**Hand-over after the visit to the accessories chain**

The chain wants a counter-top jewellery display stand with two turning tiers, for its shops and for customers' dressing tables. Chains now lie tangled in trays, and staff lose time freeing them.

**Volume and price:** 20,000 a year, at a factory cost of no more than €6 boxed.

**Size**
- At most 510 mm high, for the shelf, and 300 mm across.
- No packed piece over 300 mm in any direction. The customer puts it together without tools.
- At most 0.85 kg, for the parcel rate.

**Use**
- It hangs at least 36 pieces. Pendants 25 mm wide must fit side by side.
- Pieces on the upper tier hang down 350 mm, clear of the table and of the lower tier.
- The lower tier's height is set by hand, to any level that suits pieces hanging 100 to 300 mm.
- Each tier turns without moving the other. A tier with its full 1 kg, or with only one half filled, starts at under 0.5 N on the rim.
- Free play at the rim is at most 3 mm in all.
- With one 0.3 kg necklace on an otherwise empty stand, that same push must not tip it.
- The lower tier stays at its height when a hand presses its middle down with 30 N.

**Surroundings:** dry rooms and daily handling. It must not scratch furniture or snag fine chain. They want an open, decorative look in matt black.

**Maker:** a wire-goods and light metalwork shop. It has no plastic moulding and few skilled welders, so slow hand-fitting is out.

# The design

**What the brief comes down to**

- Each tier carries 10 N. Customers may fill one half first, and one hook may carry 3 N alone.
- The worst case for tipping is 3 N on one upper hook plus a 0.5 N push on the upper rim.
- Any one-piece pole tall enough for 350 mm of hanging length breaks the 300 mm packing limit.

**Decisions**

1. **A standing pole with two loose wheels.** Fixing both tiers to one turning pole needs a single pivot, but then neither tier turns alone. So the pole stands still and each wheel has its own hub.

2. **Wire wheels.** Plain 1 mm steel discs of 230 and 178 mm would weigh 0.52 kg, against 0.21 kg for rings and scrolls. That would take the stand to about 1.07 kg. The rims are 4.5 mm S235 wire, each on four scrolls of 2.5 mm S355 wire. A scroll touches hub and rim with its side, so no end has to be fitted.

3. **Rim sizes follow the hanging pieces.**
   - The upper rim is 230 mm outside with 23 hooks, the lower 178 mm with 21. That makes 44 places.
   - Pieces on the lower tier hang 94 mm from the axis, so their pitch is 2π × 94 / 21 = 28 mm.
   - Upper pieces hang at 120 mm. The lower hook tips reach 103 mm, which leaves 16 mm.
   - Over the hooks the stand is 259 mm across.

4. **One hook shape for both tiers.** That is 880,000 hooks a year, so a second shape would only add set-ups. The tips point outward and rise 15 mm above the seat, which keeps a piece on while the wheel turns.

5. **A flat steel disc as the foot, 140 × 2.66 mm.**
   - It weighs 0.32 kg. The stand's 0.76 kg acts at the felt's 68 mm radius: 7.5 N × 68 = 510 N mm.
   - The tipping case needs 3 × 52 + 0.5 × 441 = 376 N mm.
   - A 100 mm disc gives only 286 N mm against 436, and tips. A 4 mm plate takes the stand to 0.92 kg, over the limit.
   - The disc also stays inside the lower tier's hanging pieces.

6. **A pole in two lengths, 6.35 mm rod.**
   - They meet 255 mm above the table, in an M4 thread screwed home by hand.
   - Above the thread, a 4.45 mm pilot sits in a 4.5 mm seat. It lines up the lengths, so that the height clasp can slide across the seam.
   - With both tiers filled on one half and the rim pushed, the joint sees 5 × 76 + 5 × 60 + 0.5 × 186 = 770 N mm. If the thread is left slack, the pilot takes this at 770 / 8.65 = 89 MPa, well under 235 MPa.

7. **The upper wheel hangs on the pole's round tip.** A cap closes its hub, and the tip bears on the cap's flat underside. Contact is close to a point, so drag is small. Two ball bearings a stand would cost money and gain nothing the user can feel. The hub is 49 mm long, which keeps the wheel level.

8. **The lower wheel rests on a clasp.**
   - A screw through the wheel's own hub would lock it to the pole. Pins in cross holes give only fixed steps and take about 20 holes for 200 mm of travel. So a separate collar clamps the pole with a thumb screw, at any height.
   - Fingers give about 0.1 N m, or 100 / (0.2 × 3) = 167 N at the M3 tip.
   - The screw sits 3.5 mm below the 8 mm collar. The collar therefore cocks and bears with 240 and 73 N at its ends.
   - At a friction of 0.15 the grip is 0.15 × (167 + 240 + 73) = 72 N. Hand, jewellery and wheel together press with 41 N.
   - A nylon washer carries the turning hub.

**How each piece is made at 20,000 a year**

| Piece | Process | What it asks of the shape |
|---|---|---|
| Base | pierced and blanked in one stroke | hole wider than the plate is thick |
| Pad | self-adhesive felt, cut on a steel-rule die | plain disc, 2 mm inside the base's edge |
| Lower pole | cut rod; face, seat and thread in one chucking | all features at one end, on the axis |
| Upper pole | cut rod; stud, pilot and tip turned | relief between pilot and thread |
| Clasp | pressed along its bore and sintered; lug drilled and tapped | one outline at two levels |
| Sleeves | sawn from one tube, bored to 6.7 mm after welding | plain tube |
| Cap | cold headed in one blow | no undercut |
| Rings | rolled, butt welded, trimmed | one radius; seam kept clear of the hooks |
| Scrolls, hooks | CNC wire former | arcs and straights in one wire size |

Jigs locate the wheels for welding, so few skilled welders are needed. The welded pieces and the upper pole get black powder paint, 0.08 mm thick, to be ordered in matt. Bores and joint faces are masked.

**Bought parts**

- Knurled thumb screw, M3 × 8, head 8 × 6 mm.
- Black nylon washer, 6.7 × 9.5 × 1 mm.

**Order of assembly**

In the factory:
1. Close the rings. Weld scrolls to sleeve and ring in a jig, then the hooks under the ring.
2. Bore both sleeves, then weld the cap into the upper one.
3. Weld the lower pole into the base.
4. Paint, then stick on the pad.

By the customer:
1. Screw the upper pole into the lower.
2. Slide on the clasp and tighten its screw.
3. Drop on the washer and the lower wheel.
4. Set the upper wheel on the tip.

**Check against the brief**

| Target | Verdict |
|---|---|
| 510 mm high, 300 mm across | met: 457 and 259 mm |
| Packed piece 300 mm, no tools | met: 265 mm at most, from the base's edge to the top of the lower pole; the joints left to the customer are made by hand |
| 0.85 kg | met by the stand itself: 0.76 kg, though over my own aim of 0.68 kg; if the parcel rate counts the box, only 0.09 kg is left for it, so the box must be weighed and the chain asked |
| 36 pieces, 25 mm pendants | met: 44, at 28 mm or more |
| Upper pieces hang 350 mm | met: the seats are 413 mm up |
| Lower tier for 100 to 300 mm | met: its seats travel from 8 to 367 mm up |
| Tiers turn separately | met over the range asked; at the very top of the travel the hubs touch and drag each other |
| Start under 0.5 N | met by calculation: at a friction of 0.25 the lower tier needs 0.13 N when full and 0.31 N when half filled; the upper needs less |
| Rim play 3 mm | met while the pole joint is tight: 0.19 mm of bore play gives 1.7 mm below and 1.2 mm above, over the hook tips |
| No tipping | met: 510 against 376 N mm |
| Holds 30 N at the middle | met by calculation; finger torque and friction to be tested |
| No scratches or snags | felt pad; the hook tips are drawn cut square, and tumbling must round their edges, which the model doesn't show yet; to be tested with fine chain |
| €6 | not costed; one scroll and hook wire, one hook shape, one sleeve tube and no bearings serve it; material, bought parts, welding, paint and box must be priced and added up before release |

**Weak spots**

- Empty, the stand tips at a sideways push of 510 / 441 = 1.2 N on the upper rim. Whether that is enough for daily handling is still a question for the chain; more would take a wider or heavier base.
- The thumb screw's 8 mm head is small to grip.
- The upper wheel runs dry on the painted tip, and only its weight holds it on.
- The pole joint has no flats and no thread lock. The pilot bears the load of a slack joint, but its play adds 2 × 103 × 0.05 / 7 = 1.5 mm at the lower hook tips, which makes 3.2 mm in all and misses the 3 mm. The stud needs a locking patch to keep it tight; the model has none yet.
- If the lower wheel is forced up against the upper hub, its scrolls may yield at about 33 N. This is an estimate, to be tested. The upper wheel normally lifts off first, at 2 N empty and 12 N full.

design.py (build123d, millimetres) builds the pieces and their assembly, and ends with product, the parts list, where each made piece names the folder of its shop programs. Its other words: bodies: what moves as one, the first standing still; joins: how the copies of a body hold; joints: a tree, each at 0 in the pose drawn; after: joints that move first; holds_by: the pair that keeps a setting, or hand, or load; lifts_off: kept on by its weight, or free to be pulled out; stops: copies that meet at the end of a range; order: each copy with the way it comes from, and how far; show: about six seconds of the product at work; comes_out: pulls right out; carries: the load of its use; yearly: how many are made in a year; spec: the ratings, loads, sizes and flows of such a product.

FILE: design.py
"""Two-tier rotating jewellery stand: two welded wire wheels turn on a two-part pole."""
from math import cos, radians, sin, sqrt, tan

from build123d import *


HEIGHT = 457

# Base
BASE_D, BASE_T = 140, 2.66
BASE_HOLE = 6.5  # the pole stands in it
PAD_D, PAD_T = 136, 1  # felt under the base

# Pole
POLE_D = 6.35
SEAM_Z, SEAM_EDGE = 255, 0.2
EDGE = 0.3
SOCKET_D, SOCKET_L = 4.5, 7.5  # reamed seat for the pilot
PILOT_D, PILOT_L = SOCKET_D - 0.05, 7  # lines up the two lengths and takes the bending off the thread
STUD_D, STUD_PITCH, STUD_L, STUD_LEAD = 4, 0.7, 14.5, 0.5  # M4, its length from the shoulder
RELIEF_D, RELIEF_L = 3, 1.5
SOCKET_DRILL, SOCKET_DRILL_L = 4.3, 8
SOCKET_THREAD, SOCKET_DEPTH = 16, 18.5
DRILL_POINT = 118

# Hubs
SLEEVE_D = 9.525
SLEEVE_BORE = 6.7  # leaves 0.2 of play on the coated pole
UPPER_SLEEVE_L, LOWER_SLEEVE_L = 49, 24
PLUG_D, PLUG_L = SLEEVE_BORE - 0.1, 3  # centres the cap and bears on the pole's tip

# Height clasp: a collar that carries on the line of the lower sleeve; the screw's lug hangs behind the pole
CLASP_D, CLASP_Z, CLASP_ANGLE = 10.2, 281, 70
CLASP_BORE, CLASP_H = 6.65, 8  # slides on the coated pole
LUG_W, LUG_T, LUG_L, LUG_R = 7, 4, 7, 1
WASHER_D, WASHER_BORE, WASHER_T = 9.5, 6.7, 1  # 1/4 inch nylon washer
KNOB_D, KNOB_L, KNOB_R, KNOB_DROP = 8, 6, 1, 3.5
KNURLS, KNURL_W = 24, 0.4
STOP_D, STOP_PITCH, STOP_L = 3, 0.5, 8  # M3 x 8 thumb screw

# Wheels
RING_WIRE, WIRE = 4.5, 2.5  # scrolls and hooks are of one wire
UPPER_RING_D, UPPER_RING_Z = 230, 441
LOWER_RING_D, LOWER_RING_Z = 178, 305.5
BUTT_H, BUTT_W, BUTT_ANGLE = 0.2, 1.2, 207  # the seam that closes each ring
SPOKES, UPPER_SPOKE_ANGLE, LOWER_SPOKE_ANGLE = 4, 50, 78
INNER_R, INNER_CURL = 14, 190
OUTER_R, OUTER_CURL = 11, 160
END_R, END_CURL = 8, 100  # the outer curl tightens toward its end
TAIL_L, TAIL_R, TAIL_DIP = 9, 5, 28  # the same on both wheels
UPPER_HOOKS, UPPER_HOOK_ANGLE = 23, 272
LOWER_HOOKS, LOWER_HOOK_ANGLE = 21, 271
HOOK_SHANK, HOOK_R, HOOK_BEND, HOOK_TIP = 20, 7, 172, 10.5

# Levels and lengths that follow
BASE_TOP = PAD_T + BASE_T
CAP_Z = HEIGHT - SLEEVE_D / 2
STOP_Z = CLASP_Z - KNOB_DROP
LUG_OUT = CLASP_D / 2 + LUG_T
LOWER_POLE_L = SEAM_Z - PAD_T
UPPER_POLE_L = CAP_Z - PLUG_L - SEAM_Z
LOWER_SLEEVE_Z = CLASP_Z + CLASP_H + WASHER_T
UPPER_SLEEVE_Z = CAP_Z - UPPER_SLEEVE_L
LOWEST = BASE_TOP + KNOB_D / 2 - STOP_Z
HIGHEST = UPPER_SLEEVE_Z - LOWER_SLEEVE_Z - LOWER_SLEEVE_L
UPPER_RING_R = (UPPER_RING_D - RING_WIRE) / 2
LOWER_RING_R = (LOWER_RING_D - RING_WIRE) / 2
SPOKE_RISE = (RING_WIRE - WIRE) / 2  # the scrolls lie flush with the ring's top


def bent_wire(path):
    with BuildPart() as wire:
        with BuildSketch(Plane(path @ 0, z_dir=path % 0)):
            Circle(WIRE / 2)
        sweep(path=path)
    return wire.part


def make_base():
    with BuildPart() as base:
        with BuildSketch():
            Circle(BASE_D / 2)
            Circle(BASE_HOLE / 2, mode=Mode.SUBTRACT)
        extrude(amount=BASE_T)
    return base.part


def make_pad():
    with BuildPart() as pad:
        with BuildSketch():
            Circle(PAD_D / 2)
        extrude(amount=PAD_T)
    return pad.part


def make_lower_pole():
    """Plain rod; the socket at its top is a reamed seat with a thread below it."""
    core = (STUD_D - STUD_PITCH) / 2
    with BuildPart() as pole:
        with BuildSketch():
            Circle(POLE_D / 2)
        extrude(amount=LOWER_POLE_L)
        with Locations((0, 0, LOWER_POLE_L)):
            Hole(SOCKET_D / 2, SOCKET_L)
            Hole(SOCKET_DRILL / 2, SOCKET_DRILL_L)
            Hole(STUD_D / 2, SOCKET_THREAD)
            Hole(core, SOCKET_DEPTH)
        with Locations(Location((0, 0, LOWER_POLE_L - SOCKET_DEPTH), (180, 0, 0))):
            Cone(core, 0, core / tan(radians(DRILL_POINT / 2)), align=None, mode=Mode.SUBTRACT)
        chamfer(pole.edges().group_by(Axis.Z)[-1], SEAM_EDGE)
    return pole.part


def make_upper_pole():
    """Shoulder at z = 0, pilot and stud below it; the round tip is the upper wheel's pivot."""
    with BuildPart() as pole:
        with BuildSketch():
            Circle(POLE_D / 2)
        extrude(amount=UPPER_POLE_L - POLE_D / 2)
        chamfer(pole.edges().sort_by(Axis.Z)[0], SEAM_EDGE)
        with Locations((0, 0, UPPER_POLE_L - POLE_D / 2)):
            Sphere(POLE_D / 2)
        with BuildSketch():
            Circle(PILOT_D / 2)
        extrude(amount=-PILOT_L)
        chamfer(pole.edges().sort_by(Axis.Z)[0], SEAM_EDGE)
        with BuildSketch(Plane.XY.offset(-PILOT_L)):
            Circle(RELIEF_D / 2)
        extrude(amount=-RELIEF_L)
        with BuildSketch(Plane.XY.offset(-STUD_L)):
            Circle(STUD_D / 2)
        extrude(amount=STUD_L - PILOT_L - RELIEF_L)
        chamfer(pole.edges().sort_by(Axis.Z)[0], STUD_LEAD)
    return pole.part


def clasp_blank():
    """A collar on z = 0, with a lug toward +x that hangs below it."""
    with BuildPart() as blank:
        with BuildSketch() as outline:
            Circle(CLASP_D / 2)
            Rectangle(LUG_OUT, LUG_W, align=(Align.MIN, Align.CENTER))
            fillet(outline.vertices().filter_by_position(Axis.X, 0, LUG_OUT), LUG_R)
            Circle(CLASP_BORE / 2, mode=Mode.SUBTRACT)
        extrude(amount=CLASP_H)
        with BuildSketch() as lug:
            with Locations((LUG_OUT - LUG_T / 2, 0)):
                Rectangle(LUG_T, LUG_W)
            fillet(lug.vertices().group_by(Axis.X)[-1], LUG_R)
        extrude(amount=-LUG_L)
    return blank.part


def make_clasp():
    with BuildPart() as clasp:
        add(clasp_blank())
        with Locations(Location((LUG_OUT, 0, -KNOB_DROP), (0, 90, 0))):
            Hole(STOP_D / 2, LUG_T)
    return clasp.part


def make_stop_screw():
    """Knurled thumb screw; its flat tip clamps the clasp to the pole."""
    with BuildPart() as screw:
        with BuildSketch():
            Circle(KNOB_D / 2)
        extrude(amount=KNOB_L)
        fillet(screw.edges().sort_by(Axis.Z)[-1], KNOB_R)
        with BuildSketch():
            with PolarLocations(KNOB_D / 2, KNURLS):
                Rectangle(KNURL_W, KNURL_W, rotation=45)
        extrude(amount=KNOB_L, mode=Mode.SUBTRACT)
        with BuildSketch():
            Circle(STOP_D / 2)
        extrude(amount=-STOP_L)
        chamfer(screw.edges().sort_by(Axis.Z)[0], EDGE)
    return screw.part


def make_thrust_washer():
    with BuildPart() as washer:
        with BuildSketch():
            Circle(WASHER_D / 2)
            Circle(WASHER_BORE / 2, mode=Mode.SUBTRACT)
        extrude(amount=WASHER_T)
    return washer.part


def make_sleeve(length):
    """Both mouths are chamfered, so that they don't scrape the pole's coat."""
    with BuildPart() as sleeve:
        with BuildSketch():
            Circle(SLEEVE_D / 2)
            Circle(SLEEVE_BORE / 2, mode=Mode.SUBTRACT)
        extrude(amount=length)
        chamfer(sleeve.edges().filter_by(GeomType.CIRCLE).group_by(SortBy.RADIUS)[0], EDGE)
    return sleeve.part


def make_upper_sleeve():
    return make_sleeve(UPPER_SLEEVE_L)


def make_lower_sleeve():
    return make_sleeve(LOWER_SLEEVE_L)


def make_cap():
    with BuildPart() as cap:
        Sphere(SLEEVE_D / 2)
        split(bisect_by=Plane.XY)
        with BuildSketch():
            Circle(PLUG_D / 2)
        extrude(amount=-PLUG_L)
        fillet(cap.edges().sort_by(Axis.Z)[0], EDGE)
    return cap.part


def make_ring(radius):
    """A hoop of wire, butt welded shut at +x; the trimmed flash leaves a low seam."""
    with BuildPart() as ring:
        Torus(radius, RING_WIRE / 2)
        with BuildSketch(Plane.XZ):
            with Locations((radius, 0)):
                Circle(RING_WIRE / 2 + BUTT_H)
        extrude(amount=BUTT_W / 2, both=True)
    return ring.part


def make_upper_ring():
    return make_ring(UPPER_RING_R)


def make_lower_ring():
    return make_ring(LOWER_RING_R)


def spoke_straight(ring_r):
    """The straight between a curl that touches the sleeve and one that touches the ring."""
    inner = (SLEEVE_D + WIRE) / 2 + INNER_R
    outer = ring_r - sqrt(((RING_WIRE + WIRE) / 2) ** 2 - SPOKE_RISE**2) - OUTER_R
    past = radians(INNER_CURL - 180)
    return sqrt(outer**2 - (inner * cos(past) + INNER_R + OUTER_R) ** 2) + inner * sin(past)


def spoke_path(ring_r):
    """An S-scroll about the wheel's axis; its inner tail dips under the next scroll."""
    hub = ((SLEEVE_D + WIRE) / 2, 0)
    with BuildLine(Plane.YZ.offset(hub[0])) as tail:
        dip = JernArc((0, 0), (1, 0), TAIL_R, -TAIL_DIP)
        PolarLine(dip @ 1, TAIL_L, direction=dip % 1)
    with BuildLine() as scroll:
        curl = JernArc(hub, (0, -1), INNER_R, INNER_CURL)
        straight = PolarLine(curl @ 1, spoke_straight(ring_r), direction=curl % 1)
        outer = JernArc(straight @ 1, straight % 1, OUTER_R, -OUTER_CURL)
        JernArc(outer @ 1, outer % 1, END_R, -END_CURL)
    return Wire(scroll.edges() + tail.edges())


def make_spoke(ring_r):
    with BuildPart() as spoke:
        add(bent_wire(spoke_path(ring_r)))
        chamfer(spoke.faces().filter_by(GeomType.PLANE).edges(), EDGE)
    return spoke.part


def make_upper_spoke():
    return make_spoke(UPPER_RING_R)


def make_lower_spoke():
    return make_spoke(LOWER_RING_R)


def make_hook():
    """Hangs from the origin, its tip toward +x; cut square, so that the whole section is welded."""
    with BuildLine(Plane.XZ) as path:
        shank = Line((0, 0), (0, -HOOK_SHANK))
        bend = JernArc(shank @ 1, shank % 1, HOOK_R, HOOK_BEND)
        PolarLine(bend @ 1, HOOK_TIP, direction=bend % 1)
    return bent_wire(path.wire())


if __name__ == "__main__":
    hook, upper_spoke, lower_spoke = make_hook(), make_upper_spoke(), make_lower_spoke()
    upper, lower = Location((0, 0, UPPER_RING_Z)), Location((0, 0, LOWER_RING_Z))
    flush, under = Location((0, 0, SPOKE_RISE)), Location((0, 0, -RING_WIRE / 2))
    clasp = Location((0, 0, CLASP_Z), (0, 0, CLASP_ANGLE))
    assembly = Compound(children=[
        Location((0, 0, PAD_T)) * make_base(),  # Base-1
        Location((0, 0, 0)) * make_pad(),  # Pad-1
        Location((0, 0, PAD_T)) * make_lower_pole(),  # Lower pole-1
        Location((0, 0, SEAM_Z)) * make_upper_pole(),  # Upper pole-1
        clasp * make_clasp(),  # Clasp-1
        clasp * Location((POLE_D / 2 + STOP_L, 0, -KNOB_DROP), (0, 90, 0)) * make_stop_screw(),  # Stop screw-1
        Location((0, 0, CLASP_Z + CLASP_H)) * make_thrust_washer(),  # Thrust washer-1
        Location((0, 0, LOWER_SLEEVE_Z)) * make_lower_sleeve(),  # Lower sleeve-1
        lower * Rot(Z=BUTT_ANGLE) * make_lower_ring(),  # Lower ring-1
        *[lower * flush * at * lower_spoke for at in PolarLocations(0, SPOKES, LOWER_SPOKE_ANGLE)],  # Lower spoke
        Location((0, 0, UPPER_SLEEVE_Z)) * make_upper_sleeve(),  # Upper sleeve-1
        Location((0, 0, CAP_Z)) * make_cap(),  # Cap-1
        upper * Rot(Z=BUTT_ANGLE) * make_upper_ring(),  # Upper ring-1
        *[upper * flush * at * upper_spoke for at in PolarLocations(0, SPOKES, UPPER_SPOKE_ANGLE)],  # Upper spoke
        *[upper * under * at * hook for at in PolarLocations(UPPER_RING_R, UPPER_HOOKS, UPPER_HOOK_ANGLE)],  # Hook
        *[lower * under * at * hook for at in PolarLocations(LOWER_RING_R, LOWER_HOOKS, LOWER_HOOK_ANGLE)],  # Hook
    ])


def copies(name, count, first=1):
    return [f"{name}-{first + i}" for i in range(count)]


HOOKS = {"Upper": copies("Hook", UPPER_HOOKS), "Lower": copies("Hook", LOWER_HOOKS, UPPER_HOOKS + 1)}
UP, DOWN = [0, 0, 1], [0, 0, -1]
WIRE_STEEL = "structural steel S355"


def outward(angle, length=1):
    return [length * cos(radians(angle)), length * sin(radians(angle)), 0]


def piece(folder, material="mild steel S235", finish="black paint", **more):
    return {"folder": folder, "material": material, "finish": finish, **more}


def thread(male, d, pitch, start, end):
    return {"male": male, "d": d, "pitch": pitch, "from": start, "to": end}


def wheel(tier):
    return [f"{tier} sleeve-1", f"{tier} ring-1", *copies(f"{tier} spoke", SPOKES), *HOOKS[tier]]


def wheel_welds(tier):
    """TIG at the sleeve, resistance welds at the ring."""
    sleeve, ring, *wires = wheel(tier)
    return [[spoke, sleeve, "weld"] for spoke in wires[:SPOKES]] + [[wire, ring, "weld"] for wire in wires]


def wheel_steps(tier, angle):
    """Each scroll is laid in the jig and pushed against the sleeve; the ring and hooks follow."""
    return [
        *[{"put": [spoke], "path": [outward(angle + i * 360 / SPOKES, INNER_R), [0, 0, 30]]}
          for i, spoke in enumerate(copies(f"{tier} spoke", SPOKES))],
        {"put": [f"{tier} ring-1"], "from": DOWN, "travel": 50},
        {"put": HOOKS[tier], "from": DOWN, "travel": 30},
    ]


product = {
    "name": "Two-tier rotating jewellery stand",
    "yearly": 20000,
    "pieces": {
        "Base": piece("base"),
        "Pad": piece("pad", "felt", "black felt"),
        "Lower pole": piece("lower_pole", threads=[
            thread(False, STUD_D, STUD_PITCH,
                   [0, 0, LOWER_POLE_L - SOCKET_DRILL_L], [0, 0, LOWER_POLE_L - SOCKET_THREAD])]),
        "Upper pole": piece("upper_pole", threads=[
            thread(True, STUD_D, STUD_PITCH, [0, 0, -PILOT_L - RELIEF_L], [0, 0, -STUD_L])]),
        "Clasp": piece("clasp", "sintered steel", "blackened steel", threads=[
            thread(False, STOP_D, STOP_PITCH, [LUG_OUT, 0, -KNOB_DROP], [LUG_OUT - LUG_T, 0, -KNOB_DROP])]),
        "Stop screw": {"bought": f"knurled thumb screw M{STOP_D} x {STOP_L}, head {KNOB_D} x {KNOB_L}, black steel",
                       "material": "steel", "finish": "blackened steel", "grams": 2.7,
                       "threads": [thread(True, STOP_D, STOP_PITCH, [0, 0, 0], [0, 0, -STOP_L])]},
        "Thrust washer": {"bought": f"black nylon washer {WASHER_BORE} x {WASHER_D} x {WASHER_T}",
                          "material": "pa66", "finish": "black plastic", "grams": 0.04},
        "Lower sleeve": piece("lower_sleeve"),
        "Lower ring": piece("lower_ring"),
        "Lower spoke": piece("lower_spoke", WIRE_STEEL),
        "Upper sleeve": piece("upper_sleeve"),
        "Cap": piece("cap", "cold-heading steel C10C"),
        "Upper ring": piece("upper_ring"),
        "Upper spoke": piece("upper_spoke", WIRE_STEEL),
        "Hook": piece("hook", WIRE_STEEL),
    },
    "bodies": {
        "stand": ["Base-1", "Pad-1", "Lower pole-1", "Upper pole-1"],
        "clasp": ["Clasp-1", "Thrust washer-1"],
        "thumb screw": ["Stop screw-1"],
        "lower wheel": wheel("Lower"),
        "upper wheel": [*wheel("Upper"), "Cap-1"],
    },
    "joins": [  # each ring is also resistance butt welded to itself, at its seam
        ["Lower pole-1", "Base-1", "weld"],  # MIG, a fillet of 2 round the foot; its bead is left undrawn
        ["Pad-1", "Base-1", "glue"],  # self-adhesive
        ["Cap-1", "Upper sleeve-1", "weld"],  # TIG, fused without filler
        *wheel_welds("Lower"),
        *wheel_welds("Upper"),
    ],
    "joints": [
        {"name": "height", "type": "slide", "on": "stand", "moves": "clasp", "at": [0, 0, CLASP_Z], "axis": UP,
         "range": [LOWEST, HIGHEST], "after": {"clamp": 180},
         "holds_by": ["Stop screw-1", "Clasp-1"]},  # they pinch either length of the pole between them
        {"name": "clamp", "type": "screw", "on": "clasp", "moves": "thumb screw", "at": [0, 0, STOP_Z],
         "axis": outward(CLASP_ANGLE), "pitch": STOP_PITCH,
         "range": [0, 360 * (LUG_OUT - POLE_D / 2) / STOP_PITCH], "comes_out": True},
        {"name": "lower", "type": "hinge", "on": "clasp", "moves": "lower wheel",
         "at": [0, 0, LOWER_RING_Z], "axis": UP, "lifts_off": True},
        {"name": "upper", "type": "hinge", "on": "stand", "moves": "upper wheel",
         "at": [0, 0, UPPER_RING_Z], "axis": UP, "lifts_off": True},
    ],
    "stops": [
        {"joint": "height", "at": LOWEST, "between": ["Stop screw-1", "Base-1"]},
        {"joint": "height", "at": HIGHEST, "between": ["Lower sleeve-1", "Upper sleeve-1"]},
        {"joint": "clamp", "at": 0, "between": ["Stop screw-1", "Upper pole-1"]},
    ],
    "order": [
        {"put": ["Base-1"]},
        {"put": ["Lower pole-1"], "from": UP, "travel": 20},
        {"put": ["Pad-1"], "from": DOWN, "travel": 20},
        {"put": ["Upper pole-1"], "from": UP, "travel": 30},
        {"put": ["Clasp-1"], "from": UP, "travel": 190},
        {"put": ["Stop screw-1"], "from": outward(CLASP_ANGLE), "travel": 20},
        {"put": ["Thrust washer-1"], "from": UP, "travel": 190},
        {"group": "lower wheel", "steps": [{"put": ["Lower sleeve-1"]}, *wheel_steps("Lower", LOWER_SPOKE_ANGLE)]},
        {"put": ["@lower wheel"], "from": UP, "travel": 190},
        {"group": "upper wheel", "steps": [
            {"put": ["Upper sleeve-1"]},
            *wheel_steps("Upper", UPPER_SPOKE_ANGLE),
            {"put": ["Cap-1"], "from": UP, "travel": 20}]},
        {"put": ["@upper wheel"], "from": UP, "travel": 60},
    ],
    "show": [
        {"move": {"upper": 360}, "seconds": 1.8},
        {"move": {"lower": -360}, "seconds": 1.8},
        {"move": {"clamp": 180}, "seconds": 0.4},
        {"move": {"height": -140}, "seconds": 0.9},
        {"move": {"height": 0}, "seconds": 0.9},
        {"move": {"clamp": 0}, "seconds": 0.4},
    ],
    "carries": [
        {"on": HOOKS["Upper"], "newtons": 10},
        {"on": HOOKS["Lower"], "newtons": 10},
        {"on": ["Hook-1"], "newtons": 3},  # one heavy necklace alone
    ],
    "spec": {"size": [None, None, HEIGHT], "grams": 680,
             "loads": [{"on": "Clasp-1", "newtons": 30, "way": DOWN}]},
}
